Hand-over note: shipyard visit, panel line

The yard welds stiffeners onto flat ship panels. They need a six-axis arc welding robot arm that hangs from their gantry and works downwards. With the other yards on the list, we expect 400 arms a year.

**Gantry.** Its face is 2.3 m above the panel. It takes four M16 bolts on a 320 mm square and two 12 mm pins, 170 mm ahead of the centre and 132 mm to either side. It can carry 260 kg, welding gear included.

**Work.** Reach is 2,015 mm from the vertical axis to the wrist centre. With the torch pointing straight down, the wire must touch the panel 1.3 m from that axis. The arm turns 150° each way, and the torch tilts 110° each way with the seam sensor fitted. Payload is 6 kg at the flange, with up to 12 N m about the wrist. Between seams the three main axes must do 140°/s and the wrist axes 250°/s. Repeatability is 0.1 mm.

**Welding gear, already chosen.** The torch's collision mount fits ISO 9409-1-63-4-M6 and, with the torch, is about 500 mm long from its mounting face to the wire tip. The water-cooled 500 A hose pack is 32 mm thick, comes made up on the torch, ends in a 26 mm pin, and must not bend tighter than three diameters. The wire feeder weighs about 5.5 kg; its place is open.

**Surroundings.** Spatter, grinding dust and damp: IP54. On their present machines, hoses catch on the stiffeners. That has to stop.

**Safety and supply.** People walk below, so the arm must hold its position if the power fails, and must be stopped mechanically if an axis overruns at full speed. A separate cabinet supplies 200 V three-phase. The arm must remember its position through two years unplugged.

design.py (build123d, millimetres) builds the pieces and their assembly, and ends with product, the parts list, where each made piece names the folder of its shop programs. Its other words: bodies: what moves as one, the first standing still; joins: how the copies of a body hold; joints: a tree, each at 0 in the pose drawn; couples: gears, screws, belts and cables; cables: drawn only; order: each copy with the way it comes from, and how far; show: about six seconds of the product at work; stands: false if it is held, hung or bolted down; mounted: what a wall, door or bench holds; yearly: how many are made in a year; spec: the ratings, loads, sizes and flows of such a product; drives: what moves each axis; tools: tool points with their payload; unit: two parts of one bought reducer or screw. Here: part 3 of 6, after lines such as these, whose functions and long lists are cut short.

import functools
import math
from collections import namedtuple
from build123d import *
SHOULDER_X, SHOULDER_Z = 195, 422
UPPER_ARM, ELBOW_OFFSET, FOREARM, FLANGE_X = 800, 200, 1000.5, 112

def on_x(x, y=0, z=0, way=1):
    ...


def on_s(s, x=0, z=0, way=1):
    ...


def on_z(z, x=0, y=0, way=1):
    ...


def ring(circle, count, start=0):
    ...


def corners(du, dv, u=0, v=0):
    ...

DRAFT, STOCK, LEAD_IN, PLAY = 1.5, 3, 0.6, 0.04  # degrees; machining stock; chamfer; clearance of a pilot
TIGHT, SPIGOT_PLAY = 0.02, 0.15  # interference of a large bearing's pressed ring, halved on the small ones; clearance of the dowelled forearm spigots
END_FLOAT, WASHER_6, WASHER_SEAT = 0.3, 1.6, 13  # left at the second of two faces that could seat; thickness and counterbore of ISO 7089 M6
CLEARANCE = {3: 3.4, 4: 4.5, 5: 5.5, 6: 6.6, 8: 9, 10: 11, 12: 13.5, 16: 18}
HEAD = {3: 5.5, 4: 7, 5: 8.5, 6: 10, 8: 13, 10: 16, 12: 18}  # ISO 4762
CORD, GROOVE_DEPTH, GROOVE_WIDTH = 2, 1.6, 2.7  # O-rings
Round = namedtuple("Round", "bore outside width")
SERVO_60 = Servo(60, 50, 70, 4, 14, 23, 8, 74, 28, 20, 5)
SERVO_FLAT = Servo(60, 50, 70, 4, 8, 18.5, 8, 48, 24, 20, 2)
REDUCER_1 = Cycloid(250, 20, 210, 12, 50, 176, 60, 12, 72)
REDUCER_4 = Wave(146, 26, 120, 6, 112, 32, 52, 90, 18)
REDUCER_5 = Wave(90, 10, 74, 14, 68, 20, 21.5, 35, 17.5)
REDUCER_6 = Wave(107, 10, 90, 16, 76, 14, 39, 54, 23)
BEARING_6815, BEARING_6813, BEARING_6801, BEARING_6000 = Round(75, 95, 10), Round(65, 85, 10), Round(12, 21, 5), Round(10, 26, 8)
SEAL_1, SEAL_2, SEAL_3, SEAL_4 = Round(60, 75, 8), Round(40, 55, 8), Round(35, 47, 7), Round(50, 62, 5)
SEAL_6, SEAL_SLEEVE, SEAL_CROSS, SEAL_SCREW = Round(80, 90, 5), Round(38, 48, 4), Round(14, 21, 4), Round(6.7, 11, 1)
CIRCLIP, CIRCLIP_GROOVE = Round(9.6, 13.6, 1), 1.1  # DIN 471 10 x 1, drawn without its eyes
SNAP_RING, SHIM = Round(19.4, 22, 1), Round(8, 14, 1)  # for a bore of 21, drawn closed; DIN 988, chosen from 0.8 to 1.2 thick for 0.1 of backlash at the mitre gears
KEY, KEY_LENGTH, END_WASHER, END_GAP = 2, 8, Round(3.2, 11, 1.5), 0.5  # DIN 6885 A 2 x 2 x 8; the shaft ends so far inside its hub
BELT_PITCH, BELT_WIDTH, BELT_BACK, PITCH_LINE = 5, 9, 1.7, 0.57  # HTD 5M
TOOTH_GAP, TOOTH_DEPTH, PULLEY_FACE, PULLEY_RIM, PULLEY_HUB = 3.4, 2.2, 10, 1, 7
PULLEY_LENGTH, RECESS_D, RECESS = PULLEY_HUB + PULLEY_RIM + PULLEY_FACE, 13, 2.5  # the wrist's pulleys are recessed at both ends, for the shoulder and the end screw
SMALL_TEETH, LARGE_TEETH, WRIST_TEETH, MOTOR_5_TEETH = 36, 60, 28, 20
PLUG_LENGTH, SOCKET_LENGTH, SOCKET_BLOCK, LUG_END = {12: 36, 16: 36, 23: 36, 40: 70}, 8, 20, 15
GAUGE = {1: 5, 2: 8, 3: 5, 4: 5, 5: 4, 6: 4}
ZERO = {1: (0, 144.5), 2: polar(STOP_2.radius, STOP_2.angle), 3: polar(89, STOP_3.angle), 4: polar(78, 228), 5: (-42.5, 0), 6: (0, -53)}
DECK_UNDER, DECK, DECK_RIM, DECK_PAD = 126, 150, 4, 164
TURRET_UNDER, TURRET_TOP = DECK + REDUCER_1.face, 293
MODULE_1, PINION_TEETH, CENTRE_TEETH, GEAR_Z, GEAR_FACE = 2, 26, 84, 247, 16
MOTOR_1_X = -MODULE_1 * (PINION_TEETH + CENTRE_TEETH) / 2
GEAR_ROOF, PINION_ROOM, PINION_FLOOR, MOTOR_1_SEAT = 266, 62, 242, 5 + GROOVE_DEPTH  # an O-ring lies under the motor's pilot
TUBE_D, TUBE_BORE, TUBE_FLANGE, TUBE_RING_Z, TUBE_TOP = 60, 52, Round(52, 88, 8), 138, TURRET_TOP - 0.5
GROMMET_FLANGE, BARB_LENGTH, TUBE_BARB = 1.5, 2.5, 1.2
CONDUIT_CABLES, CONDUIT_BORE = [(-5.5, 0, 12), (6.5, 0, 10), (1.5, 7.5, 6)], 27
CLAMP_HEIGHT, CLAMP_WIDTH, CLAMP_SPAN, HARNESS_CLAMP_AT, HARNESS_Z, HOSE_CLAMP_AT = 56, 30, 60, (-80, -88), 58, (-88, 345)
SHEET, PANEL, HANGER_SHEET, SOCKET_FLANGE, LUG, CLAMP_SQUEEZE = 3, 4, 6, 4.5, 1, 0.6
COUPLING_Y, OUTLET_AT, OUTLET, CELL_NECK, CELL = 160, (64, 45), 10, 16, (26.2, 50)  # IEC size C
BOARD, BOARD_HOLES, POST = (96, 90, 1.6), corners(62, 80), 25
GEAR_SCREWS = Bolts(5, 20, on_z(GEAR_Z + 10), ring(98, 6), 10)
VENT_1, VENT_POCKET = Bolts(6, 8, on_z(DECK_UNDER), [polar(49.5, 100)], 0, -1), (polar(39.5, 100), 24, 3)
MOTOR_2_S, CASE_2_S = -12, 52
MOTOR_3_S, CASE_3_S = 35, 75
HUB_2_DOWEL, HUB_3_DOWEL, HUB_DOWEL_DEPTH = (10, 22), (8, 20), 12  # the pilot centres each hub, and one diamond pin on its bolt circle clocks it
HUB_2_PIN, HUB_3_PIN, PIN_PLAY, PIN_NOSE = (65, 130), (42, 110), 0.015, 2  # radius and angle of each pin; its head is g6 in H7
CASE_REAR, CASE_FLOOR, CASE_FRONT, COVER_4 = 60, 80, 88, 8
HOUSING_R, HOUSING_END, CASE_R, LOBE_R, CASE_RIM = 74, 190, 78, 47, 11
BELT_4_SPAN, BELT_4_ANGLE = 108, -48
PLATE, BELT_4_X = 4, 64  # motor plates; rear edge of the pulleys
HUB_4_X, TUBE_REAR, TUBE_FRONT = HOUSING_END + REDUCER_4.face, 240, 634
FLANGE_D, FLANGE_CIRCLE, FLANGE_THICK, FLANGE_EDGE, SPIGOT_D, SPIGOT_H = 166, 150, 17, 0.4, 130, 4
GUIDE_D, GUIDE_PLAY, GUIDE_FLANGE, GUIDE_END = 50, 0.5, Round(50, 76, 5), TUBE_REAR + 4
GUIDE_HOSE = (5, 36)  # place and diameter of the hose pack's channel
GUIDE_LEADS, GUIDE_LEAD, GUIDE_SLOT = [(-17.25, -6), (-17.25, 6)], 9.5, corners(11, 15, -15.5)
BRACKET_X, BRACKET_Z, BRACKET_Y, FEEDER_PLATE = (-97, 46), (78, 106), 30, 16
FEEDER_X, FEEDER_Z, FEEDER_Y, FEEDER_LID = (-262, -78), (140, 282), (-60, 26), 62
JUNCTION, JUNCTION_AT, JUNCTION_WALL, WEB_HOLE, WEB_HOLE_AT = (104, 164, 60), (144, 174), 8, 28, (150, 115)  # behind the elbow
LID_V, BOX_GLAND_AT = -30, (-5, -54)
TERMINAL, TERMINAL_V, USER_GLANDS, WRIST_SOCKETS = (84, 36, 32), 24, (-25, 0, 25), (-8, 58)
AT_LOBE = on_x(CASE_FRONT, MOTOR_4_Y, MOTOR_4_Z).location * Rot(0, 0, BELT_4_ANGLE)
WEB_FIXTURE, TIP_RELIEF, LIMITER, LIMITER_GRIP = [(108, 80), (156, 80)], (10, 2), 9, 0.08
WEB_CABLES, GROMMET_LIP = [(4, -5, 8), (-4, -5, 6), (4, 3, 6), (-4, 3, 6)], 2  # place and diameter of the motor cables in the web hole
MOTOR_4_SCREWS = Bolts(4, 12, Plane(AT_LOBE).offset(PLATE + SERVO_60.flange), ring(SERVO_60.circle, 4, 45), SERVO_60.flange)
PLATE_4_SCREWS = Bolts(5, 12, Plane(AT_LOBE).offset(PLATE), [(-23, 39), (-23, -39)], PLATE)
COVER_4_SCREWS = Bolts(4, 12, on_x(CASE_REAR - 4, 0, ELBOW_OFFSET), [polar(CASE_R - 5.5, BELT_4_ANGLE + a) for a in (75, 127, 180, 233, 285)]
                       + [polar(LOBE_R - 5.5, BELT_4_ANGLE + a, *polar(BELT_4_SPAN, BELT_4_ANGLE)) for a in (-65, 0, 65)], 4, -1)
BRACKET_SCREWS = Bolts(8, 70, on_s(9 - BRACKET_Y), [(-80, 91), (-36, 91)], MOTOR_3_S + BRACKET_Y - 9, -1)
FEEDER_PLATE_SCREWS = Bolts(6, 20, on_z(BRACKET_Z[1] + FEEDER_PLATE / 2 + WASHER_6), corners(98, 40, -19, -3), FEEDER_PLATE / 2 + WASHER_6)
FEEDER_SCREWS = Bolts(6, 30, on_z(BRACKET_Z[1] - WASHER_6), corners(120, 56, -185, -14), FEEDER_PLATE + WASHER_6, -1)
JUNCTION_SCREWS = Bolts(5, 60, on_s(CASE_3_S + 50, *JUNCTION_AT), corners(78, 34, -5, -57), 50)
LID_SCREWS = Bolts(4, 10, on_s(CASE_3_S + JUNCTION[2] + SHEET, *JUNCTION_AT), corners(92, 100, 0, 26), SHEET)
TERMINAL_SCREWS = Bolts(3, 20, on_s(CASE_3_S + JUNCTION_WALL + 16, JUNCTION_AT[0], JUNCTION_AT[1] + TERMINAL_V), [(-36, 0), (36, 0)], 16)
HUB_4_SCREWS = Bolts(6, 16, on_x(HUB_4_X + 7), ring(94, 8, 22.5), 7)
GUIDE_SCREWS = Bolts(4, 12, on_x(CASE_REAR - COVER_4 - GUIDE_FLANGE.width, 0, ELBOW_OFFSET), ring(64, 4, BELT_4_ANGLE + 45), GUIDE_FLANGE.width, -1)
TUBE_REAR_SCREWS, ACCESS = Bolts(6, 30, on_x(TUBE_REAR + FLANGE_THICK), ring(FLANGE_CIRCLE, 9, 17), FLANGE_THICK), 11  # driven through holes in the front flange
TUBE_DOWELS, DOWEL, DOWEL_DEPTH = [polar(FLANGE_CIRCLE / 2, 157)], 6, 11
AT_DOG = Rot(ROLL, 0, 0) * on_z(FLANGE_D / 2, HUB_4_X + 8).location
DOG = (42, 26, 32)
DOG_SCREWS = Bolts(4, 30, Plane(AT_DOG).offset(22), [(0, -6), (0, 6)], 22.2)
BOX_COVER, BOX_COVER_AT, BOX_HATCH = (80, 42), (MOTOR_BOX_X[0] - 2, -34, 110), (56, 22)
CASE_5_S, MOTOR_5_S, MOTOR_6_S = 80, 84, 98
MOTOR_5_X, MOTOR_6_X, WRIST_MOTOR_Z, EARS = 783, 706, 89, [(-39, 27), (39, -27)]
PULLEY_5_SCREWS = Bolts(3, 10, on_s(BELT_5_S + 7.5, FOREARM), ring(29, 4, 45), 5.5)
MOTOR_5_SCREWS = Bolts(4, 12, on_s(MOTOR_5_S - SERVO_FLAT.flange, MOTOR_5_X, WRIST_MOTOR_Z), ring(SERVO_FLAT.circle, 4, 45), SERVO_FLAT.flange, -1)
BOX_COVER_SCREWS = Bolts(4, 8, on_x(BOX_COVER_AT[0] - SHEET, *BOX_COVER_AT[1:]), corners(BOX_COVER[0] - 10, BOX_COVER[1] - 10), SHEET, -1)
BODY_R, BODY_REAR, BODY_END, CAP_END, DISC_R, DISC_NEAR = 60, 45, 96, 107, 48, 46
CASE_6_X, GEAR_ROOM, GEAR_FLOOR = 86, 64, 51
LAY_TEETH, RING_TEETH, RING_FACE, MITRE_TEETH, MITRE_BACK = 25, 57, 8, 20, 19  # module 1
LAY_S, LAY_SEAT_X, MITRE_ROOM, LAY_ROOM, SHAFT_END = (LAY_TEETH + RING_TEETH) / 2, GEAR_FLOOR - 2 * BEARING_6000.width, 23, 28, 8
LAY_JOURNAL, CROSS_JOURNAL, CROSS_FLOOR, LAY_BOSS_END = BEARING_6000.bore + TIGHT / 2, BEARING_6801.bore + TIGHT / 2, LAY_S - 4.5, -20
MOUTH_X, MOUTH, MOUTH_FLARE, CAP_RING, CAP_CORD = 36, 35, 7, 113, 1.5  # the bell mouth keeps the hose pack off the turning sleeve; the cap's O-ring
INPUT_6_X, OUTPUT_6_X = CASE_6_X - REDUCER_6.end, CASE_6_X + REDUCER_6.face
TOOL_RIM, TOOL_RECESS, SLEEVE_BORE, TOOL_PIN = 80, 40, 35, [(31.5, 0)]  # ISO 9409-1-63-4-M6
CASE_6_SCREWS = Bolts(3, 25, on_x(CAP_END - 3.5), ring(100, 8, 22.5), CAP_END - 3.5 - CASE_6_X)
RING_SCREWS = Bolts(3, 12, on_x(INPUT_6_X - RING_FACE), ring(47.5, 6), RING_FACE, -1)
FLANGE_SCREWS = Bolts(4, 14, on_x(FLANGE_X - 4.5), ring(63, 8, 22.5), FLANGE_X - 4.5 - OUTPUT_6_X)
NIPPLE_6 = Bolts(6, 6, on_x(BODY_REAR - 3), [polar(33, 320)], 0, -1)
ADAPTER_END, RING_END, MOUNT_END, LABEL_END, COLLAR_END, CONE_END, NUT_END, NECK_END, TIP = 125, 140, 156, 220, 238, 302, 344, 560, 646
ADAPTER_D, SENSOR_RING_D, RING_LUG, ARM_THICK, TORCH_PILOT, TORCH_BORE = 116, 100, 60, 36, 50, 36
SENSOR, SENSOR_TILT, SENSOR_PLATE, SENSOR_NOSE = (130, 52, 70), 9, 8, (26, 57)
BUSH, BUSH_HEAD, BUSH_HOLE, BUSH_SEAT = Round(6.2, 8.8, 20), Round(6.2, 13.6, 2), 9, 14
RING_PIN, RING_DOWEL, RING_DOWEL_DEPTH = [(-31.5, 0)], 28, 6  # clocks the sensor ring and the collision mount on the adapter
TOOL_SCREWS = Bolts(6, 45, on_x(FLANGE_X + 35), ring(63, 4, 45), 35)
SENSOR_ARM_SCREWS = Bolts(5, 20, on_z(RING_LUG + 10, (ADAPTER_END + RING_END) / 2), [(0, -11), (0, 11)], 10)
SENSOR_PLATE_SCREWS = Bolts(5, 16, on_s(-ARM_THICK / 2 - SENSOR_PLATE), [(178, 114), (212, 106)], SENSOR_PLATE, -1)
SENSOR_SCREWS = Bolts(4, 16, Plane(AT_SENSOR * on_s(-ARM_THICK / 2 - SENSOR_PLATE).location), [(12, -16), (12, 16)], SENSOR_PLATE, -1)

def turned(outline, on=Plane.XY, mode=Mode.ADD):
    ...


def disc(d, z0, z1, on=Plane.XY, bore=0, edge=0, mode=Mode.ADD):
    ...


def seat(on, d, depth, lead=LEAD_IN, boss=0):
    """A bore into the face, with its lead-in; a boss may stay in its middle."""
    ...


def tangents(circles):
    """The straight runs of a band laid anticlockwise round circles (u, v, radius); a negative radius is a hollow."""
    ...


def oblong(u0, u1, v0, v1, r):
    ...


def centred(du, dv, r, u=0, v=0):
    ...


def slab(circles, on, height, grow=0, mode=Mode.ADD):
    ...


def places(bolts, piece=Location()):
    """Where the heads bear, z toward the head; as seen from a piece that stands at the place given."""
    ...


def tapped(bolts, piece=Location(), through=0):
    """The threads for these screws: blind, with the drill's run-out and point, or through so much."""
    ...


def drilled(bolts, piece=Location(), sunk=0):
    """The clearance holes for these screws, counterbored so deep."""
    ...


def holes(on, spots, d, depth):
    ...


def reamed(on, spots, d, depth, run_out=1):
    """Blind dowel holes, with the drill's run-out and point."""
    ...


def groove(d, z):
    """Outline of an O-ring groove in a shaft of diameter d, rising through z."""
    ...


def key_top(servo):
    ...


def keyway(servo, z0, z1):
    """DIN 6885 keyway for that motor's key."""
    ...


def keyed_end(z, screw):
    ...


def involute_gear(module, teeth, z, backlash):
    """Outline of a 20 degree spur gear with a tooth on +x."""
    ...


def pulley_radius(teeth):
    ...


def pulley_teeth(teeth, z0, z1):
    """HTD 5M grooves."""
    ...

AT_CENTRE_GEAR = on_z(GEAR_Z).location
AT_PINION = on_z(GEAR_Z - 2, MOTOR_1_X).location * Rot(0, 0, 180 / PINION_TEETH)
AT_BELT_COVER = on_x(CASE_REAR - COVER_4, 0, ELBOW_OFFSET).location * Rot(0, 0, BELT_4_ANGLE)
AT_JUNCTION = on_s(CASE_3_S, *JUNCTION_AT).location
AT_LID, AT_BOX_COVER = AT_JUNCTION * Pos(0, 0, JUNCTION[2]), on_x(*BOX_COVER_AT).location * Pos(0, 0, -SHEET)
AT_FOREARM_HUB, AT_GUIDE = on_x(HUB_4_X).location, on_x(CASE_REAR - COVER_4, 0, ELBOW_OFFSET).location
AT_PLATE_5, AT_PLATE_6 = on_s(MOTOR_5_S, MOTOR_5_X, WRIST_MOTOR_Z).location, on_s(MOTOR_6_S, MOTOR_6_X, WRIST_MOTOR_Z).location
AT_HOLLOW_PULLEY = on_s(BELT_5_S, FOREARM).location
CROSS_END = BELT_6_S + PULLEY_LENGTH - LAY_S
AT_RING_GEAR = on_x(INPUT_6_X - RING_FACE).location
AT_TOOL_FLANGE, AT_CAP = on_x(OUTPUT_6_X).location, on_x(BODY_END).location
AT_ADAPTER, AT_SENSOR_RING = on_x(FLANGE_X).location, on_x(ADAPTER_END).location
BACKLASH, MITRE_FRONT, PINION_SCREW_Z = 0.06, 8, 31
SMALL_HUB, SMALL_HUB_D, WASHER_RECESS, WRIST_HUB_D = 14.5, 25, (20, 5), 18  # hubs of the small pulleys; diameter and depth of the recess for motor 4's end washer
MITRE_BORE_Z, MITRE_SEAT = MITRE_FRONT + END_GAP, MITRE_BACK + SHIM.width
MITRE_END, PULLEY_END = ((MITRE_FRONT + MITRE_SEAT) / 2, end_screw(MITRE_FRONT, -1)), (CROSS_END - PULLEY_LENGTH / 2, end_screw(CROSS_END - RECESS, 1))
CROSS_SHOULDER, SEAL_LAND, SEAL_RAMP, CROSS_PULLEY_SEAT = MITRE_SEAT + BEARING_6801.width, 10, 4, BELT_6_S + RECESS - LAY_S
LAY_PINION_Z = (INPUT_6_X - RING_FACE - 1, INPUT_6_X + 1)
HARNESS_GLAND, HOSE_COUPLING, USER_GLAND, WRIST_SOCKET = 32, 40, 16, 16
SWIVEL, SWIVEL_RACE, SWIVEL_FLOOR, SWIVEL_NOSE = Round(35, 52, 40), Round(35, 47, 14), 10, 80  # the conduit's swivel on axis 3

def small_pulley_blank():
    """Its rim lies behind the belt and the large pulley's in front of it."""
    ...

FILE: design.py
def make_small_pulley():
    with BuildPart() as pulley:
        add(small_pulley_blank())
        pulley_teeth(SMALL_TEETH, SMALL_HUB, SMALL_HUB + PULLEY_FACE)
        keyway(SERVO_60, -1, 30)
    return pulley.part


def wrist_pulley_blank(teeth):
    r, rim, top = pulley_radius(teeth), PULLEY_HUB + PULLEY_RIM, PULLEY_HUB + PULLEY_RIM + PULLEY_FACE
    bore, hub, recess = SHAFT_END / 2, WRIST_HUB_D / 2, RECESS_D / 2
    with BuildPart() as blank:
        turned([(bore, RECESS, 0.4), (recess, RECESS), (recess, 0), (hub, 0, 0.4), (hub, PULLEY_HUB), (r + 2.5, PULLEY_HUB), (r + 2.5, rim), (r, rim), (r, top),
                (recess, top), (recess, top - RECESS), (bore, top - RECESS, 0.4)])
    return blank.part


def wrist_pulley(teeth):
    with BuildPart() as pulley:
        add(wrist_pulley_blank(teeth))
        pulley_teeth(teeth, PULLEY_HUB + PULLEY_RIM, PULLEY_HUB + PULLEY_RIM + PULLEY_FACE)
        keyway(SERVO_FLAT, 0, PULLEY_LENGTH)
    return pulley.part


def make_wrist_pulley():
    return wrist_pulley(WRIST_TEETH)


def make_bend_pulley():  # on motor 5
    return wrist_pulley(MOTOR_5_TEETH)


def hollow_pulley_blank():
    r, top, hub, seat_r = pulley_radius(WRIST_TEETH), PULLEY_FACE + PULLEY_RIM, (REDUCER_5.hub + PLAY) / 2, (BEARING_6801.outside - TIGHT / 2) / 2
    with BuildPart() as blank:
        turned([(hub, 0, 0.3), (r, 0), (r, PULLEY_FACE), (r + 2.5, PULLEY_FACE), (r + 2.5, top), (seat_r - 1, top), (seat_r - 1, 2 + BEARING_6801.width), (seat_r, 2 + BEARING_6801.width), (seat_r, 2, 0.3), (hub, 2)])
    return blank.part


def make_hollow_pulley():
    with BuildPart() as pulley:
        add(hollow_pulley_blank())
        pulley_teeth(WRIST_TEETH, 0, PULLEY_FACE)
        drilled(PULLEY_5_SCREWS, AT_HOLLOW_PULLEY, 4)
    return pulley.part


def motor_plate(plan, servo, ears, motor_screws, at):
    """Carries a motor by its pilot, and slides along x in the slots of its ears to tension the belt."""
    with BuildPart() as plate:
        slab(plan, Plane.XY, PLATE)
        with BuildSketch():
            with Locations(*ears):
                SlotCenterToCenter(2, CLEARANCE[5])
            Circle(servo.pilot / 2)
        extrude(amount=PLATE, mode=Mode.SUBTRACT)
        tapped(motor_screws, at, PLATE)
    return plate.part


def make_forearm_motor_plate():
    (a, _, _, d), (left, right) = centred(SERVO_60.frame, SERVO_60.frame, 3), PLATE_4_SCREWS.spots
    return motor_plate([a, (*left, 7.5), (*right, 7.5), d], SERVO_60, PLATE_4_SCREWS.spots, MOTOR_4_SCREWS, AT_LOBE)


def make_wrist_motor_plate():
    a, _, c, _ = centred(SERVO_FLAT.frame, SERVO_FLAT.frame, 3)
    return motor_plate([a, (*EARS[0], 7.5), (-34, 14, -4), c, (*EARS[1], 7.5), (34, -14, -4)], SERVO_FLAT, EARS, MOTOR_5_SCREWS, AT_PLATE_5)


COVER_4_PLAN = [(0, 0, CASE_R), (BELT_4_SPAN, 0, LOBE_R)]
COVER_4_SPLIT = 0.3  # the cover is parted across axis 4, so that each half comes away sideways with hose and feeder in place


def cover_4_half(side):
    with BuildPart() as cover:
        slab(COVER_4_PLAN, Plane.XY, COVER_4)
        split(bisect_by=on_x(side * COVER_4_SPLIT / 2, way=side))
        holes(on_z(COVER_4), [(0, 0)], GUIDE_D + GUIDE_PLAY, COVER_4)
        chamfer(cover.faces().sort_by(Axis.Z)[0].edges(), 1)
        drilled(COVER_4_SCREWS, AT_BELT_COVER, 5)
        tapped(GUIDE_SCREWS, AT_BELT_COVER, COVER_4)
    return cover.part


def make_belt_cover():
    return cover_4_half(1)


def make_pulley_cover():
    return cover_4_half(-1)


def gland_places():
    """On the harness box: the harness in its closed end, the feeder and sensor cables above, the sockets of the wrist leads behind."""
    length, width, height = JUNCTION
    return ([(HARNESS_GLAND, on_z(height, *BOX_GLAND_AT).location)]
            + [(USER_GLAND, Plane((u, width / 2, height / 2), (1, 0, 0), (0, 1, 0)).location) for u in USER_GLANDS]
            + [(WRIST_SOCKET, on_x(-length / 2, v, 24, -1).location) for v in WRIST_SOCKETS])


LID_PLAN = oblong(-JUNCTION[0] / 2, JUNCTION[0] / 2, LID_V, JUNCTION[1] / 2, 8)
JUNCTION_POCKET, JUNCTION_ENTRY = oblong(JUNCTION_WALL - JUNCTION[0] / 2, JUNCTION[0] / 2 - JUNCTION_WALL, LID_V + JUNCTION_WALL, JUNCTION[1] / 2 - JUNCTION_WALL, 9), oblong(-36, 26, -75, -6, 9)

def make_harness_box():
    """Stays on the elbow with all its glands. The harness comes in at the closed end, over the hole in the web, and turns into the terminal room under the lid."""
    with BuildPart() as box:
        slab(centred(*JUNCTION[:2], 8), Plane.XY, JUNCTION[2])
        slab(JUNCTION_ENTRY, Plane.XY, JUNCTION[2] - JUNCTION_WALL, mode=Mode.SUBTRACT)
        slab(JUNCTION_POCKET, on_z(JUNCTION_WALL), JUNCTION[2], mode=Mode.SUBTRACT)
        for d, place in gland_places():
            holes(Plane(place), [(0, 0)], d, JUNCTION_WALL + 3)
        drilled(JUNCTION_SCREWS, AT_JUNCTION, JUNCTION[2])
        tapped(LID_SCREWS, AT_JUNCTION)
        tapped(TERMINAL_SCREWS, AT_JUNCTION)
    return box.part


def make_harness_lid():
    with BuildPart() as lid:
        slab(LID_PLAN, Plane.XY, SHEET)
        drilled(LID_SCREWS, AT_LID)
    return lid.part


def make_motor_box_cover():
    with BuildPart() as cover:
        slab(centred(*BOX_COVER, 5), Plane.XY, SHEET)
        drilled(BOX_COVER_SCREWS, AT_BOX_COVER)
    return cover.part


BRACKET_PLAN = oblong(*BRACKET_X, -MOTOR_3_S, BRACKET_Y, 3)
BRACKET_WINDOW = oblong(-14, 20, -25, 20, 7)


def make_feeder_bracket():
    with BuildPart() as bracket:
        slab(BRACKET_PLAN, on_z(BRACKET_Z[0]), BRACKET_Z[1] - BRACKET_Z[0])
        slab(BRACKET_WINDOW, on_z(BRACKET_Z[0]), BRACKET_Z[1] - BRACKET_Z[0], mode=Mode.SUBTRACT)
        drilled(BRACKET_SCREWS, sunk=10)
        tapped(FEEDER_PLATE_SCREWS)
    return bracket.part


FEEDER_PLAN = oblong(FEEDER_X[0] - 20, BRACKET_X[1] - 4, FEEDER_Y[0] + 6, BRACKET_Y - 2, 8)[:3] + [(-60, FEEDER_Y[0] + 14, 8), (BRACKET_X[1] - 12, -24, 8)]


def make_feeder_plate():
    """Insulates the feeder, which is at welding potential, from the robot."""
    with BuildPart() as plate:
        slab(FEEDER_PLAN, on_z(BRACKET_Z[1]), FEEDER_PLATE)
        holes(on_z(BRACKET_Z[1] + FEEDER_PLATE), FEEDER_PLATE_SCREWS.spots, WASHER_SEAT, FEEDER_PLATE / 2)
        holes(on_z(BRACKET_Z[1] + FEEDER_PLATE), FEEDER_PLATE_SCREWS.spots + FEEDER_SCREWS.spots, LIMITER, FEEDER_PLATE)
    return plate.part


def make_forearm_hub():
    r, front, output, bore = FLANGE_D / 2, TUBE_REAR - HUB_4_X, (REDUCER_4.output + PLAY) / 2, (GUIDE_D + GUIDE_PLAY) / 2
    floor, seal = front - SPIGOT_H, SEAL_4.outside / 2
    with BuildPart() as hub:
        turned([(bore, 0, LEAD_IN), (output, 0), (output, -3, LEAD_IN), (r, -3, 1), (r, front, LEAD_IN), (SPIGOT_D / 2, front, LEAD_IN), (SPIGOT_D / 2, floor),
                (seal, floor, LEAD_IN), (seal, floor - SEAL_4.width), (bore, floor - SEAL_4.width, LEAD_IN)])
        drilled(HUB_4_SCREWS, AT_FOREARM_HUB, 8)
        tapped(TUBE_REAR_SCREWS, AT_FOREARM_HUB, front + 3)
        tapped(DOG_SCREWS, AT_FOREARM_HUB)
        reamed(on_z(front), TUBE_DOWELS, DOWEL, DOWEL_DEPTH)
        holes(on_z(front), [ZERO[4]], GAUGE[4], front + 3)
    return hub.part


def make_guide_tube():
    """Stands still with the elbow; the forearm hub turns on its front end. The hose pack has one channel and the wrist leads another, and the leads twist in the forearm tube."""
    r, rear, front = GUIDE_D / 2, -GUIDE_FLANGE.width, GUIDE_END - CASE_REAR + COVER_4
    hose = GUIDE_HOSE[1] / 2
    with BuildPart() as tube:
        turned([(0, rear), (GUIDE_FLANGE.outside / 2, rear, 1), (GUIDE_FLANGE.outside / 2, 0), (r, 0), (r, front, LEAD_IN), (0, front)])
        turned([(0, rear), (hose + LEAD_IN, rear), (hose, rear + LEAD_IN), (hose, front - LEAD_IN), (hose + LEAD_IN, front), (0, front)], on_z(0, GUIDE_HOSE[0]), Mode.SUBTRACT)
        holes(on_z(front), GUIDE_LEADS, GUIDE_LEAD, front - rear)
        with BuildSketch(on_z(rear)):
            Polygon(*GUIDE_SLOT, align=None)
        extrude(amount=front - rear, mode=Mode.SUBTRACT)
        drilled(GUIDE_SCREWS, AT_GUIDE)
    return tube.part


def make_zero_block():
    """The block on the forearm hub. It shows the roll from a distance; the gauge pin sets the zero."""
    with BuildPart() as block:
        with BuildSketch(on_x(-6)):
            with Locations((0, DOG[2] / 2 - 1)):
                Rectangle(DOG[1], DOG[2] + 2)
            with Locations((0, -FLANGE_D / 2)):
                Circle(FLANGE_D / 2, mode=Mode.SUBTRACT)
        extrude(amount=DOG[0], dir=(1, 0, 0))
        drilled(DOG_SCREWS._replace(grip=24), AT_DOG, DOG[2])
    return block.part


def cross_shaft_blank():
    """The end screw clamps mitre gear, shim and first bearing against the shoulder. The seal slides up a ramp of 14 degrees onto its land, which is hardened to 55 HRC and plunge ground."""
    end, journal, land = (SHAFT_END - 0.02) / 2, CROSS_JOURNAL / 2, SEAL_CROSS.bore / 2
    step, ramp, top = MITRE_SEAT + END_FLOAT, CROSS_SHOULDER + SEAL_LAND, CROSS_END - RECESS - END_GAP
    with BuildPart() as blank:
        turned([(0, MITRE_BORE_Z), (end, MITRE_BORE_Z, 0.4), (end, step), (journal, step, 0.4), (journal, CROSS_SHOULDER), (land, CROSS_SHOULDER), (land, ramp), (journal, ramp + SEAL_RAMP),
                (journal, CROSS_PULLEY_SEAT, 0.4), (end, CROSS_PULLEY_SEAT), (end, top, 0.4), (0, top)])
    return blank.part


def make_cross_shaft():
    with BuildPart() as shaft:
        add(cross_shaft_blank())
        keyed_end(*MITRE_END)
        keyed_end(*PULLEY_END)
    return shaft.part


def lay_shaft_blank():
    """Its bearings stand between the shoulder and the circlip, which takes the mitre gear's thrust."""
    end, journal, shoulder, tip = (SHAFT_END - 0.02) / 2, LAY_JOURNAL / 2, LAY_SEAT_X + 2 * BEARING_6000.width, (LAY_TEETH + 2) / 2
    clip = [(journal, LAY_SEAT_X - CIRCLIP_GROOVE), (CIRCLIP.bore / 2, LAY_SEAT_X - CIRCLIP_GROOVE), (CIRCLIP.bore / 2, LAY_SEAT_X), (journal, LAY_SEAT_X)]
    with BuildPart() as blank:
        turned([(0, MITRE_BORE_Z), (end, MITRE_BORE_Z, 0.4), (end, MITRE_SEAT), (journal, MITRE_SEAT, 0.3), *clip, (journal, shoulder), (journal + 1.5, shoulder), (journal + 1.5, LAY_PINION_Z[0]),
                (tip, LAY_PINION_Z[0]), (tip, LAY_PINION_Z[1]), (0, LAY_PINION_Z[1])])
    return blank.part


def make_lay_shaft():
    with BuildPart() as shaft:
        add(lay_shaft_blank())
        extrude(involute_gear(1, LAY_TEETH, 0, BACKLASH), 70, (0, 0, 1), mode=Mode.INTERSECT)
        keyed_end(*MITRE_END)
    return shaft.part


def ring_gear_blank():
    bore, tip = REDUCER_6.bore / 2, (RING_TEETH + 2) / 2
    with BuildPart() as blank:
        turned([(bore, 0), (tip, 0), (tip, RING_FACE), (bore + 1.5 - PLAY / 2, RING_FACE), (bore + 1.5 - PLAY / 2, RING_FACE + 2, 0.3), (bore, RING_FACE + 2)])
    return blank.part


def make_ring_gear():
    with BuildPart() as gear:
        add(ring_gear_blank())
        extrude(involute_gear(1, RING_TEETH, -1, BACKLASH), 20, (0, 0, 1), mode=Mode.INTERSECT)
        drilled(RING_SCREWS, AT_RING_GEAR)
    return gear.part


def make_tool_flange():  # ISO 9409-1-63-4-M6, with a sleeve for the hose pack
    face, sleeve, pilot, rim, rear = FLANGE_X - OUTPUT_6_X, SEAL_SLEEVE.bore / 2, (REDUCER_6.bore - PLAY) / 2, (TOOL_RIM - 0.02) / 2, BODY_REAR - OUTPUT_6_X
    with BuildPart() as flange:
        turned([(SLEEVE_BORE / 2, rear, 0.6), (sleeve, rear, 0.5), (sleeve, -4), (pilot, -3), (pilot, 0), (rim, 0, LEAD_IN), (rim, face, LEAD_IN), (TOOL_RECESS / 2, face, LEAD_IN), (TOOL_RECESS / 2, face - 6), (SLEEVE_BORE / 2, face - 6, 1)])
        drilled(FLANGE_SCREWS, AT_TOOL_FLANGE, 5)
        tapped(TOOL_SCREWS, AT_TOOL_FLANGE, face)
        holes(on_z(face), TOOL_PIN, DOWEL, face)
    return flange.part


CAP_GROOVE = Round(CAP_RING - 0.6, CAP_RING + 3.6, 0.8 * CAP_CORD)


def wrist_cap_blank():
    top, nose, land = CAP_END - BODY_END, (REDUCER_6.output + 10 + PLAY) / 2, REDUCER_6.flange / 2
    with BuildPart() as blank:
        turned([(nose, 0, 0.4), (land, 0), (land, END_FLOAT), (BODY_R, END_FLOAT, 0.4), (BODY_R, top, 1),
                (SEAL_6.outside / 2, top, 0.4), (SEAL_6.outside / 2, top - SEAL_6.width), (SEAL_6.bore / 2 + 1, top - SEAL_6.width), (SEAL_6.bore / 2 + 1, 2.5), (nose, 2.5)])
    return blank.part


def make_wrist_cap():
    """Bears on the reducer's flange alone; its rim stands clear of the wrist body, and the O-ring in it shuts the gear room."""
    with BuildPart() as cap:
        add(wrist_cap_blank())
        disc(CAP_GROOVE.outside, 0, CAP_GROOVE.width, bore=CAP_GROOVE.bore, mode=Mode.SUBTRACT)
        drilled(CASE_6_SCREWS, AT_CAP, 4)
        reamed(on_z(CAP_END - BODY_END), [ZERO[6]], GAUGE[6], 5)
    return cap.part


def make_torch_adapter():
    top, pilot = ADAPTER_END - FLANGE_X, (TORCH_PILOT - PLAY) / 2
    with BuildPart() as adapter:
        turned([(TORCH_BORE / 2, 0), (TOOL_RIM / 2, 0), (TOOL_RIM / 2, -3, LEAD_IN), (ADAPTER_D / 2, -3, 1), (ADAPTER_D / 2, top, 2), (pilot, top), (pilot, top + 3, LEAD_IN), (TORCH_BORE / 2, top + 3)])
        drilled(TOOL_SCREWS, AT_ADAPTER)
        reamed(on_z(0, way=-1), TOOL_PIN, DOWEL, RING_DOWEL_DEPTH)
        reamed(on_z(top), RING_PIN, DOWEL, RING_DOWEL_DEPTH)
        holes(on_z(top), [ZERO[6]], GAUGE[6], top + 3)
    return adapter.part


SENSOR_RING_PLAN = [(0, 0, SENSOR_RING_D / 2), (ARM_THICK / 2 - 2, RING_LUG - 4, 4), (2 - ARM_THICK / 2, RING_LUG - 4, 4)]


def make_sensor_ring():
    with BuildPart() as holder:
        slab(SENSOR_RING_PLAN, Plane.XY, RING_END - ADAPTER_END)
        seat(on_z(RING_END - ADAPTER_END), TORCH_PILOT, RING_END - ADAPTER_END)
        holes(on_z(RING_END - ADAPTER_END), TOOL_SCREWS.spots, BUSH_HOLE, RING_END - ADAPTER_END)
        holes(on_z(RING_END - ADAPTER_END), RING_PIN, DOWEL, RING_END - ADAPTER_END)
        tapped(SENSOR_ARM_SCREWS, AT_SENSOR_RING)
    return holder.part


SENSOR_ARM_PLAN = [(ADAPTER_END + 3, RING_LUG + 2, 2), (RING_END, RING_LUG + 2, 2), (158, 80, -12), (218, 96, 8), (218, 114, 8), (170, 118, 10), (ADAPTER_END + 11, 98, 10)]


def make_sensor_arm():
    with BuildPart() as arm:
        slab(SENSOR_ARM_PLAN, on_s(-ARM_THICK / 2), ARM_THICK)
        drilled(SENSOR_ARM_SCREWS, sunk=60)
        tapped(SENSOR_PLATE_SCREWS)
    return arm.part


SENSOR_PLATE_PLAN = [(*SENSOR_PLATE_SCREWS.spots[0], 14), *[(p.position.X, p.position.Z, 8) for p in places(SENSOR_SCREWS)]]


def make_sensor_plate():
    with BuildPart() as plate:
        slab(SENSOR_PLATE_PLAN, on_s(-ARM_THICK / 2), -SENSOR_PLATE)
        drilled(SENSOR_PLATE_SCREWS)
        drilled(SENSOR_SCREWS)
    return plate.part


# ================================================================ bought parts, drawn by their outsides and mounting faces
FLAT_PLUG, FLAT_PLUG_Z = centred(7, 18, 1, -SERVO_FLAT.frame / 2 - 4), (-44, -30, -18)  # on the wrist motors: its section, its end, and the two ends of its socket
AT_MOTOR_1 = on_z(TURRET_TOP, MOTOR_1_X).location * Rot(0, 0, 90) * Rot(180, 0, 0)
AT_MOTOR_2 = on_s(MOTOR_2_S, SHOULDER_X, SHOULDER_Z).location * Rot(0, 0, 180)
AT_MOTOR_3 = on_s(MOTOR_3_S).location
AT_MOTOR_4 = AT_LOBE * Pos(0, 0, PLATE) * Rot(0, 0, -90) * Rot(180, 0, 0)
AT_ROTOR_1 = AT_PINION * Pos(0, 0, TURRET_TOP - GEAR_Z + 2) * Rot(180, 0, 0)
AT_ROTOR_4 = AT_LOBE * Pos(0, 0, PLATE) * Rot(180, 0, 0)
AT_REDUCER_1 = on_z(TURRET_UNDER, way=-1).location
AT_REDUCER_2 = on_s(CASE_2_S, SHOULDER_X, SHOULDER_Z).location
AT_OUTPUT_2, AT_OUTPUT_3 = on_s(CASE_2_S).location, on_s(CASE_3_S, 0, UPPER_ARM).location
AT_REDUCER_3 = on_s(CASE_3_S).location
AT_REDUCER_4, AT_OUTPUT_4 = on_x(HOUSING_END, 0, ELBOW_OFFSET).location, on_x(HOUSING_END).location
AT_REDUCER_5, AT_OUTPUT_5 = on_s(CASE_5_S, FOREARM, way=-1).location, on_s(CASE_5_S, way=-1).location
AT_REDUCER_6 = on_x(CASE_6_X).location


@functools.cache
def make_screw(d, length):
    """ISO 4762."""
    with BuildPart() as screw:
        turned([(0, -length), (d / 2, -length, min(0.12 * d, 0.6)), (d / 2, 0), (HEAD[d] / 2, 0), (HEAD[d] / 2, d, 0.1 * d), (0, d)])
        with BuildSketch(on_z(d)):
            RegularPolygon({3: 2.5, 4: 3, 5: 4, 6: 5, 8: 6, 10: 8, 12: 10}[d] / 2, 6, major_radius=False)
        extrude(amount=-0.55 * d, mode=Mode.SUBTRACT)
    return screw.part


@functools.cache
def make_set_screw(d, length):
    """ISO 4026."""
    with BuildPart() as screw:
        turned([(0, -length), (d / 2, -length, 0.12 * d), (d / 2, 0), (0, 0)])
        with BuildSketch():
            RegularPolygon(d / 4, 6, major_radius=False)
        extrude(amount=-0.39 * length, mode=Mode.SUBTRACT)
    return screw.part


@functools.cache
def make_dowel(d, length):
    """Ground to m6; it is shut in between the blind H7 holes of the casting and the block."""
    with BuildPart() as dowel:
        disc(d + TIGHT / 2, 0, length, edge=0.1 * d)
    return dowel.part


def make_diamond_pin(d, length):
    """Its shank is pressed into the carrier. Its head bears on two lands, on y, and is relieved along x, toward the pilot."""
    shank, head = (d + TIGHT / 2) / 2, (d - PIN_PLAY) / 2
    with BuildPart() as pin:
        turned([(0, 0), (shank, 0, 0.1 * d), (shank, HUB_DOWEL_DEPTH), (head, HUB_DOWEL_DEPTH), (head, length - PIN_NOSE), (head - PIN_NOSE / 2, length), (0, length)])
        with BuildSketch(on_z(HUB_DOWEL_DEPTH)):
            Circle(d)
            Polygon((0.4 * d, 0), (0, 0.7 * d), (-0.4 * d, 0), (0, -0.7 * d), align=None, mode=Mode.SUBTRACT)
        extrude(amount=length, mode=Mode.SUBTRACT)
    return pin.part


def pin_place(face, z, radius, angle):
    return on_s(face - HUB_DOWEL_DEPTH, 0, z).location * Rot(0, 0, angle) * Pos(radius, 0)


@functools.cache
def make_ring(bore, outside, width):
    with BuildPart() as part:
        disc(outside, 0, width, bore=bore)
    return part.part


def make_key():
    with BuildPart() as key:
        with BuildSketch():
            SlotOverall(KEY_LENGTH, KEY)
        extrude(amount=KEY)
    return key.part


def bearing_parting(bearing):
    return bearing.bore + 0.325 * (bearing.outside - bearing.bore)


def make_inner_ring(bearing):
    return make_ring(bearing.bore, bearing_parting(bearing) - 0.1, bearing.width)


def make_outer_ring(bearing):
    return make_ring(bearing_parting(bearing), bearing.outside, bearing.width)


def make_lip_seal(seal):
    """Its lip toward +z, drawn as it lies on the shaft."""
    r, big, w = seal.bore / 2, seal.outside / 2, seal.width
    with BuildPart() as part:
        turned([(r + 0.8, 0), (big, 0), (big, w), (big - 1.2, w), (big - 1.2, 1.2), (r + 1.8, 1.2), (r + 1.8, 0.8 * w), (r, 0.8 * w), (r, 0.5 * w)])
    return part.part


def ring_bore(d):
    return round(d - 2 * GROOVE_DEPTH)


def make_o_ring(bore, cord=CORD):
    with BuildPart() as part:
        Torus((bore + cord) / 2, cord / 2)
    return part.part


def hexagon(across, z0, z1):
    with BuildSketch(on_z(z0)) as flats:
        RegularPolygon(across / 2, 6, major_radius=False)
    extrude(flats.sketch, z1 - z0, (0, 0, 1))


@functools.cache
def make_hex_plug(d, length, across, height):
    with BuildPart() as plug:
        disc(d, -length, 0)
        hexagon(across, 0, height)
    return plug.part


def make_cable_grommet(hole, cables, depth=12, barb=0.3):  # slit to each hole, so that it goes on over finished leads
    with BuildPart() as grommet:
        add(make_blind_grommet(hole, depth, barb))
        for u, v, d in cables:
            holes(on_z(GROMMET_LIP), [(u, -v)], d, depth + 4)
    return grommet.part


def make_pipe_clamp(cables):
    """DIN 3015, its two halves and their rubber insert drawn as one, screwed shut so that the insert squeezes the cables; x points to what carries it"""
    with BuildPart() as clamp:
        slab(centred(CLAMP_HEIGHT, CLAMP_SPAN + 18, 3), on_z(-CLAMP_WIDTH / 2), CLAMP_WIDTH)
        for u, v, d in cables:
            holes(on_z(CLAMP_WIDTH / 2), [(u, v)], d - CLAMP_SQUEEZE, CLAMP_WIDTH)
        holes(on_x(CLAMP_HEIGHT / 2), [(CLAMP_SPAN / 2, 0), (-CLAMP_SPAN / 2, 0)], CLEARANCE[6], CLAMP_HEIGHT)
    return clamp.part


@functools.cache
def make_bumper(bumper):
    with BuildPart() as part:
        turned([(0, -bumper.stud), (bumper.thread / 2, -bumper.stud, LEAD_IN), (bumper.thread / 2, 0), (bumper.d / 2, 0), (bumper.d / 2, bumper.tall, -2), (0, bumper.tall)])
    return part.part


def make_grease_nipple():
    """DIN 71412 A."""
    with BuildPart() as nipple:
        add(make_hex_plug(NIPPLE_6.d, NIPPLE_6.length, 7, 3))
        turned([(0, 3), (2.4, 3), (2.4, 6), (3.25, 7.5), (1.6, 10), (0, 10)])
    return nipple.part


def make_grease_fitting():
    with BuildPart() as fitting:
        turned([(2, -VENT_1.length), (VENT_1.d / 2, -VENT_1.length), (VENT_1.d / 2, 0), (4.5, 0), (4.5, 16, 0.5), (2, 16)])
    return fitting.part


def make_grease_outlet():  # with its cap on
    with BuildPart() as outlet:
        add(make_hex_plug(OUTLET, 16, 14, 5))
        disc(12, 5, 16, edge=1)
    return outlet.part


CELL_CASE, CELL_FLOOR, CELL_THREAD = 32, 3, (42, 52)


def make_cell_holder():
    with BuildPart() as holder:
        turned([(3, -10), (CELL_NECK / 2, -10), (CELL_NECK / 2, 0), (CELL_CASE / 2 + 2, 0), (CELL_CASE / 2 + 2, CELL_THREAD[0]), (CELL_CASE / 2, CELL_THREAD[0]), (CELL_CASE / 2, CELL_THREAD[1]),
                (CELL[0] / 2 + 0.3, CELL_THREAD[1], LEAD_IN), (CELL[0] / 2 + 0.3, CELL_FLOOR), (3, CELL_FLOOR)])
    return holder.part


def make_cell_cap():  # its gasket and contact spring are not drawn
    top = CELL_FLOOR + CELL[1]
    with BuildPart() as cap:
        turned([(CELL_CASE / 2, CELL_THREAD[0]), (CELL_CASE / 2 + 3, CELL_THREAD[0]), (CELL_CASE / 2 + 3, top + 4, -2), (0, top + 4), (0, top), (CELL_CASE / 2, top)])
    return cap.part


def make_torch_bush():
    with BuildPart() as bush:
        disc(BUSH.outside, -BUSH.width, 0, bore=BUSH.bore)
        disc(BUSH_HEAD.outside, 0, BUSH_HEAD.width, bore=BUSH_HEAD.bore)
    return bush.part


def make_wrist_socket():
    with BuildPart() as socket:
        disc(WRIST_SOCKET, -JUNCTION_WALL, 5 + SOCKET_LENGTH)
        hexagon(19, 0, 5)
    return socket.part


def make_blind_grommet(d, wall, barb=0.3):
    """Its shank is squeezed in the hole, where a barb grips and seals."""
    with BuildPart() as grommet:
        turned([(0, -wall), (d / 2 - 0.5, -wall), (d / 2 + barb, BARB_LENGTH - wall), (d / 2 + 0.1, BARB_LENGTH - wall), (d / 2 + 0.1, 0),
                (d / 2 + 2.5, 0), (d / 2 + 2.5, GROMMET_FLANGE, -1), (0, GROMMET_FLANGE)])
    return grommet.part


@functools.cache
def make_gland(thread, bore, reach, nose):
    with BuildPart() as gland:
        disc(thread, -reach, 0)
        hexagon(round(thread * 1.2), 0, 5)
        turned([(0, 5), (thread * 0.58, 5), (thread * 0.58, nose, -thread * 0.06), (0, nose)])
        disc(bore, -reach, nose, mode=Mode.SUBTRACT)
    return gland.part


def make_swivel_housing():  # its two sealed ball bearings are drawn as a collar of the socket
    with BuildPart() as housing:
        add(make_hex_plug(HARNESS_GLAND, 10, 46, 6))
        disc(SWIVEL.outside, 6, SWIVEL.width, edge=1)
        seat(on_z(SWIVEL.width), SWIVEL.bore, SWIVEL.width - SWIVEL_FLOOR)
        disc(CONDUIT_BORE, -10, SWIVEL.width, mode=Mode.SUBTRACT)
        disc(SWIVEL_RACE.outside, SWIVEL_FLOOR, SWIVEL_FLOOR + SWIVEL_RACE.width + PLAY, mode=Mode.SUBTRACT)
    return housing.part


def make_swivel_socket():  # grips the conduit and turns with it
    bore, journal, race, nose = CONDUIT_BORE / 2, (SWIVEL.bore - PLAY) / 2, (SWIVEL_RACE.outside - PLAY) / 2, CONDUIT / 2 + 4
    with BuildPart() as socket:
        turned([(bore, SWIVEL_FLOOR, 1), (race, SWIVEL_FLOOR), (race, SWIVEL_FLOOR + SWIVEL_RACE.width), (journal, SWIVEL_FLOOR + SWIVEL_RACE.width),
                (journal, SWIVEL.width + END_FLOAT), (nose, SWIVEL.width + END_FLOAT), (nose, SWIVEL_NOSE, -2), (bore, SWIVEL_NOSE)])
    return socket.part


@functools.cache
def make_locknut(thread):
    with BuildPart() as nut:
        hexagon(round(thread * 1.2), 0, 4)
        disc(thread, 0, 4, mode=Mode.SUBTRACT)
    return nut.part


def make_hose_coupling():
    with BuildPart() as coupling:
        turned([(8, -30), (17, -30), (17, -12), (HOSE_COUPLING / 2, -12), (HOSE_COUPLING / 2, 0), (26, 0), (26, 8, 1), (22, 8), (22, 45, 2), (8, 45)])
    return coupling.part


@functools.cache
def make_earth_lug():
    """DIN 46234, its barrel along +x."""
    with BuildPart() as lug:
        slab([(0, 0, 5), (10, 0, 2.5)], Plane.XY, LUG)
        disc(5, 7, LUG_END, on_x(0, 0, 2.8))
        holes(on_z(LUG), [(0, 0)], 5.3, LUG)
    return lug.part


def make_post():
    with BuildPart() as post:
        hexagon(5.5, 0, POST)
        disc(3, 0, POST, mode=Mode.SUBTRACT)
    return post.part


def make_base_socket(size):
    """Bulkhead housing with its locking lever; z points into the base."""
    with BuildPart() as socket:
        slab(centred(43, size.length, 4), Plane.XY, -SOCKET_FLANGE)
        slab(centred(40, size.cut + 6, 5), Plane.XY, -29)
        slab(centred(34, size.cut - 2, 2), Plane.XY, 18)
        slab(centred(34, size.cut, 3), on_z(-29), 10, mode=Mode.SUBTRACT)
        with Locations(on_z(-19)), GridLocations(14, size.cut / 6, 2, 5):
            Cylinder(size.pin / 2, 7, align=(Align.CENTER, Align.CENTER, Align.MAX))
        slab(centred(6, size.cut - 6, 2, 22), on_z(-14), -10)
        holes(Plane.XY, corners(32, size.holes), CLEARANCE[4], SOCKET_FLANGE)
    return socket.part


def make_terminal_block():
    with BuildPart() as block:
        slab(centred(*TERMINAL[:2], 2, 0, TERMINAL_V), on_z(JUNCTION_WALL), TERMINAL[2])
        drilled(TERMINAL_SCREWS, AT_JUNCTION, 17)
    return block.part


def servo_section(servo, z0, z1):
    """The square body, its corners notched for the flange screws."""
    inner = servo.circle / 2 / math.sqrt(2) - HEAD[servo.screw] / 2 - 1
    slab(centred(servo.frame, servo.frame, 3), on_z(z0), z1 - z0)
    for u, v in corners(2 * inner + 60, 2 * inner + 60):
        slab(centred(60, 60, HEAD[servo.screw] / 2 + 1, u, v), on_z(z0), z1 - z0, mode=Mode.SUBTRACT)


def pilot_height(servo):
    return 5 if servo.frame > 60 else 3


def motor_sockets(servo):
    """Thread and place of the power and the encoder socket, which point along the motor toward its flange."""
    thread, out, power, signal = {130: (40, 24, -20, 16), 110: (23, 14, -12, 14), 60: (12, 9, -9, 9)}[servo.frame]
    x, z = servo.frame / 2 + out, SOCKET_BLOCK - servo.stator - servo.brake
    return [(thread, Pos(x, power, z)), (12, Pos(x, signal, z))]


@functools.cache
def make_stator(servo):
    with BuildPart() as stator:
        servo_section(servo, -servo.stator, -servo.flange)
        slab(centred(servo.frame, servo.frame, servo.frame / 16), Plane.XY, -servo.flange)
        disc(servo.pilot - PLAY, 0, pilot_height(servo), edge=0.4)
        disc(servo.frame * 0.55 + 1, 8 - servo.stator, -servo.flange - 2, mode=Mode.SUBTRACT)
        disc(servo.shaft + 4.1, -servo.stator, 10, mode=Mode.SUBTRACT)
        holes(Plane.XY, ring(servo.circle, 4, 45), CLEARANCE[servo.screw], servo.flange)
        if servo == SERVO_FLAT:
            slab(FLAT_PLUG, on_z(FLAT_PLUG_Z[1]), FLAT_PLUG_Z[2] - FLAT_PLUG_Z[1], 0.6)
    return stator.part


@functools.cache
def make_brake(servo):
    rear = -servo.stator - servo.brake
    with BuildPart() as brake:
        servo_section(servo, rear, -servo.stator)
        disc(servo.frame * 0.6 + 1, -servo.stator - 8, -servo.stator, mode=Mode.SUBTRACT)
        disc(servo.shaft + 5, rear, 0, mode=Mode.SUBTRACT)
        if servo != SERVO_FLAT:
            power, signal = (place.position for _, place in motor_sockets(servo))
            slab(oblong(servo.frame / 2 - 4, 2 * power.X - servo.frame / 2, power.Y * 2.1, signal.Y * 2, 3), on_z(rear), SOCKET_BLOCK)
            for thread, place in motor_sockets(servo):
                disc(thread, 0, SOCKET_LENGTH, Plane(place))
    return brake.part


@functools.cache
def make_encoder(servo):
    front, r = -servo.stator - servo.brake, servo.frame * 0.37
    with BuildPart() as encoder:
        servo_section(servo, front - servo.encoder * (0.2 if servo == SERVO_FLAT else 0.85), front)
        turned([(0, front - servo.encoder), (r, front - servo.encoder, -2), (r, front - 1), (0, front - 1)])
        disc(servo.frame * 0.5 + 2, front - 10, front, mode=Mode.SUBTRACT)
    return encoder.part


@functools.cache
def make_rotor(servo, end_thread):
    """Shaft, magnet drum, brake disc and code disc; a key on +x."""
    r, front, shoulder = servo.shaft / 2 - 0.005, -servo.stator - servo.brake, pilot_height(servo) + 0.5 + RECESS * (servo == SERVO_FLAT)
    with BuildPart() as rotor:
        turned([(0, front - 6), (r + 2, front - 6), (r + 2, shoulder), (r, shoulder), (r, servo.stub, 0.5), (0, servo.stub)])
        disc(servo.frame * 0.55, 10 - servo.stator, -servo.flange - 4)
        disc(servo.frame * 0.6, -servo.stator - 6, -servo.stator - 2)
        disc(servo.frame * 0.5, front - 6, front - 4)
        with BuildSketch(on_x(0, 0, (shoulder + servo.stub) / 2)):
            SlotOverall(servo.stub - shoulder - 4, servo.key - 0.02, rotation=90)
        extrude(amount=key_top(servo))
        holes(on_z(servo.stub), [(0, 0)], end_thread, 15)
    return rotor.part


@functools.cache
def make_flat_plug():
    """The latching 12-pole plug that comes with a wrist motor: power, earth, brake and encoder."""
    with BuildPart() as plug:
        slab(FLAT_PLUG, on_z(FLAT_PLUG_Z[0]), FLAT_PLUG_Z[1] - FLAT_PLUG_Z[0])
    return plug.part


@functools.cache
def make_plug(thread):
    r, length = thread / 2 + 1.6, PLUG_LENGTH[thread]
    with BuildPart() as plug:
        turned([(thread / 2, 0), (r, 0, 0.4), (r, 14, 0.4), (r - 1, 14), (r - 1, length - 8), (r - 3, length), (0, length), (0, SOCKET_LENGTH), (thread / 2, SOCKET_LENGTH)])
    return plug.part


def make_cycloid_case(unit, bolts, at):
    """Pin ring and main bearing races; z = 0 is the mounting face, +z the output side."""
    bore, pilot, barrel = unit.output / 2 + 0.25, unit.pilot - PLAY, unit.pilot / 2 - 4 * (unit.flange > 200)
    with BuildPart() as case:
        turned([(bore, -unit.rear), (pilot / 2, -unit.rear, 1), *groove(pilot, -unit.rear / 2), (pilot / 2, 0), (unit.flange / 2, 0), (unit.flange / 2, unit.thick, 0.5), (barrel, unit.thick), (barrel, unit.barrel, 1), (bore, unit.barrel)])
        drilled(bolts, at)
    return case.part


def make_cycloid_output(unit, bolts, at, bore, dowels=(), dowel=0):
    """Carrier with its cranks and lobed wheels"""
    r = (unit.output - PLAY) / 2
    with BuildPart() as output:
        turned([(bore / 2, -unit.back), (r, -unit.back, 1), (r, unit.face, 0.5), (bore / 2, unit.face)] if unit.flange == REDUCER_1.flange else
               [(unit.hub / 2 + 1, -unit.back), (r, -unit.back, 1), (r, unit.face, 0.5), (bore / 2, unit.face), (bore / 2, 12), (unit.hub / 2 + 1, 12)])
        seal = face_ring(unit, bolts)
        disc(seal + CORD + GROOVE_WIDTH, unit.face - GROOVE_DEPTH, unit.face, bore=seal + CORD - GROOVE_WIDTH, mode=Mode.SUBTRACT)
        tapped(bolts, at)
        if dowels:
            reamed(on_z(unit.face), dowels, dowel, HUB_DOWEL_DEPTH)
    return output.part


def face_ring(unit, bolts):
    """Bore of the O-ring inside the output's bolt circle."""
    return 5 * int((2 * math.hypot(*bolts.spots[0]) - bolts.d - 14) / 5)

def make_centre_input():
    """Hollow input of reducer 1, in the base's frame from the centre gear's seat."""
    bore, journal, low = TUBE_D / 2 + 1.5, (BEARING_6815.bore + TIGHT) / 2, DECK + 20 - GEAR_Z
    with BuildPart() as sleeve:
        turned([(bore, low), (REDUCER_1.hub / 2, low), (REDUCER_1.hub / 2, -16), (56, -16), (56, 0), (journal, 0), (journal, GEAR_ROOF + BEARING_6815.width - GEAR_Z, 0.5), (bore, GEAR_ROOF + BEARING_6815.width - GEAR_Z)])
        tapped(GEAR_SCREWS, AT_CENTRE_GEAR)
    return sleeve.part


def make_input_gear(unit, servo, reach, grip):
    """Input gear of a cycloidal reducer, bored and keyed for its motor; z = 0 is the motor's flange."""
    start, hub, top = pilot_height(servo) + 0.5, reach + 10, servo.stub + grip - SEAL_SCREW.width
    with BuildPart() as gear:
        turned([(servo.shaft / 2, start), (unit.hub / 2, start, 1), (unit.hub / 2, hub), (13, hub), (13, top, 0.5), (3.3, top), (3.3, servo.stub + 0.5), (servo.shaft / 2, servo.stub + 0.5)])
        keyway(servo, start, servo.stub)
    return gear.part


def make_wave_case(unit, bolts, at, sunk=0, nose=0):
    """Circular spline and outer race of the crossed roller bearing; z = 0 is the mounting face, +z the output side."""
    bore, pilot = unit.output / 2 + 0.2, (unit.pilot - PLAY) / 2
    with BuildPart() as case:
        if unit == REDUCER_5:
            turned([(unit.hub / 2 + 0.5, -unit.thick), (unit.flange / 2, -unit.thick, 0.5), (unit.flange / 2, 0), (pilot, 0), (pilot, unit.rear, 0.5), (bore, unit.rear), (bore, -6), (unit.hub / 2 + 0.5, -6)])
        else:
            turned([(unit.bore / 2 + 5.5, -unit.rear), (pilot, -unit.rear, 0.5), (pilot, 0), (unit.flange / 2, 0), (unit.flange / 2, unit.thick, 0.5), (bore, unit.thick), (bore, 3 - unit.rear), (unit.bore / 2 + 5.5, 3 - unit.rear)])
        if nose:
            disc(unit.output + 10, unit.thick, unit.thick + nose, bore=2 * bore)
        drilled(bolts, at, sunk)
    return case.part


def make_wave_output(unit, bolts, at, back):
    """Inner race and flexspline cup."""
    r, cup = (unit.output - PLAY) / 2, unit.bore / 2 + 9.5
    inner = [(unit.bore / 2, unit.face), (unit.bore / 2, unit.face - 7)]
    if unit == REDUCER_5:
        seat_r = (BEARING_6801.outside - TIGHT / 2) / 2
        clip = unit.face - 1 - BEARING_6801.width
        ring_groove = [(seat_r, clip), (SNAP_RING.outside / 2, clip), (SNAP_RING.outside / 2, clip - CIRCLIP_GROOVE), (seat_r, clip - CIRCLIP_GROOVE)]
        inner = [(seat_r - 1, unit.face), (seat_r - 1, unit.face - 1), (seat_r, unit.face - 1), *ring_groove, (seat_r, unit.face - 12, 0.4), (seat_r + 3, unit.face - 12), (seat_r + 3, unit.face - 7)]
    with BuildPart() as output:
        turned([(cup, back), (cup + 0.6, back), (cup + 0.6, unit.face - 16), (r, unit.face - 16), (r, unit.face, 0.5), *inner, (cup, unit.face - 7)])
        tapped(bolts, at)
    return output.part


def make_wave_generator(unit, bolts, at, back, pilot=0):
    """Hollow input shaft with its oval cam and bearing, drawn round"""
    bore, shaft, cam = unit.bore / 2, min(unit.bore / 2 + 5, unit.hub / 2), unit.bore / 2 + 9.3
    hub_end = -unit.end + (6 if unit != REDUCER_5 else 11)
    with BuildPart() as generator:
        turned([(bore, -unit.end), (unit.hub / 2, -unit.end, 0.3), (unit.hub / 2, hub_end), (shaft, hub_end), (shaft, back), (cam, back), (cam, back + 8), (bore, back + 8)])
        if pilot:
            disc(pilot, -unit.end, 3.2 - unit.end, mode=Mode.SUBTRACT)
        tapped(bolts, at, 6 if unit != REDUCER_5 else 0)
    return generator.part


def make_mitre_gear():
    """Module 1, 20 teeth; the apex of its pitch cone is the origin, and a tooth stands on +x."""
    cone, width = MITRE_TEETH / math.sqrt(2), 4
    point = lambda along, up: (round((along + up) / math.sqrt(2), 2), round((along - up) / math.sqrt(2), 2))
    inner = (cone - width) / cone
    with BuildPart() as gap:
        for k in (inner - 0.08, 1.08):
            with BuildSketch(Plane(Vector(1, 0, 1).normalized() * cone * k, (0, 1, 0), (1, 0, 1))):
                Polygon(*[(u * k, -v * k) for u, v in ((0.45, -1.25), (0.86, 0), (1.45, 1.2), (-1.45, 1.2), (-0.86, 0), (-0.45, -1.25))], align=None)
        loft(ruled=True)
    with BuildPart() as gear:
        toe, heel = (point(cone - width, -1.6 * inner)[0], MITRE_FRONT), point(cone, -1.8)
        turned([(SHAFT_END / 2, toe[1]), toe, point(cone - width, inner), point(cone, 1), heel, (8, heel[1]), (8, MITRE_BACK, 0.3), (SHAFT_END / 2, MITRE_BACK)])
        with PolarLocations(0, MITRE_TEETH, 180 / MITRE_TEETH):
            add(gap.part, mode=Mode.SUBTRACT)
        keyway(SERVO_FLAT, 0, MITRE_BACK)
    return gear.part


def make_belt(span, teeth_a, teeth_b):
    """Along x from the first pulley; teeth are drawn on the free runs."""
    wheels = [(0, 0, pulley_radius(teeth_a)), (span, 0, pulley_radius(teeth_b))]
    with BuildPart() as belt:
        slab(wheels, Plane.XY, BELT_WIDTH, BELT_BACK)
        slab(wheels, Plane.XY, BELT_WIDTH, mode=Mode.SUBTRACT)
        with BuildSketch():
            for a, b, side in tangents(wheels):
                count = int((math.dist(a, b) - 36) / BELT_PITCH)
                with Locations(Pos((a[0] + b[0]) / 2, (a[1] + b[1]) / 2) * Rot(0, 0, side)), Locations((-0.5, 0)), GridLocations(1, BELT_PITCH, 1, count):
                    Rectangle(3, 2.6)
        extrude(amount=BELT_WIDTH)
    return belt.part


def belt_place(plane, start, end):
    return plane.location * Pos(*start) * Rot(0, 0, math.degrees(math.atan2(end[1] - start[1], end[0] - start[0])))


# The four-roll wire feeder, in the elbow's frame
FEED_ROLLS, FEED_WINDOW = [(-206, 222), (-149, 222), (-206, 183), (-149, 183)], oblong(-240, -104, 166, 246, 6)
FEEDER_INLET, FEEDER_PORTS = (-10, 256), [(14, 222), (10, 196), (-20, 160), (-48, 268), (-48, 244)]
COUPLING_LENGTH, HOSE, LEAD, CONDUIT = 56, 32, 10, 34
# The hose pack comes made up on its torch. Its other end is a slim pin for current, wire, gas and water, which is threaded from the tool flange
# through the straightened wrist and the arm, and is clamped in the feeder's connector.
CONNECTOR_LENGTH, PACK_PIN, PACK_SCREW = 50, (26, 34), (5, 25)  # the pin's diameter and length; its set screw's thread and place
AT_CONNECTOR = on_x(FEEDER_X[1] + 8, 0, ELBOW_OFFSET).location * Rot(0, 0, 180)
FEEDER_LATCH, INCH_BUTTON = (-186, 156), (0, 162)


def tie_place(at, along):
    return Plane(at, Vector(along).cross(Vector(0, -1, 0)), along).location


HOSE_TIES = [tie_place((790, -67, -99), (1, -0.055, -0.32)), tie_place((856, -60, -108), (1, 0.225, 0.09))]
LEAD_TIES = [tie_place((6, -85, 341), (-1, 0.12, 0.55)), tie_place((-162, -58, 360), (-1, 0.1, -0.12))]  # in the elbow's frame
SENSOR_TIE = Plane((436, 47, 82), z_dir=(1, 0.33, -0.38)).location
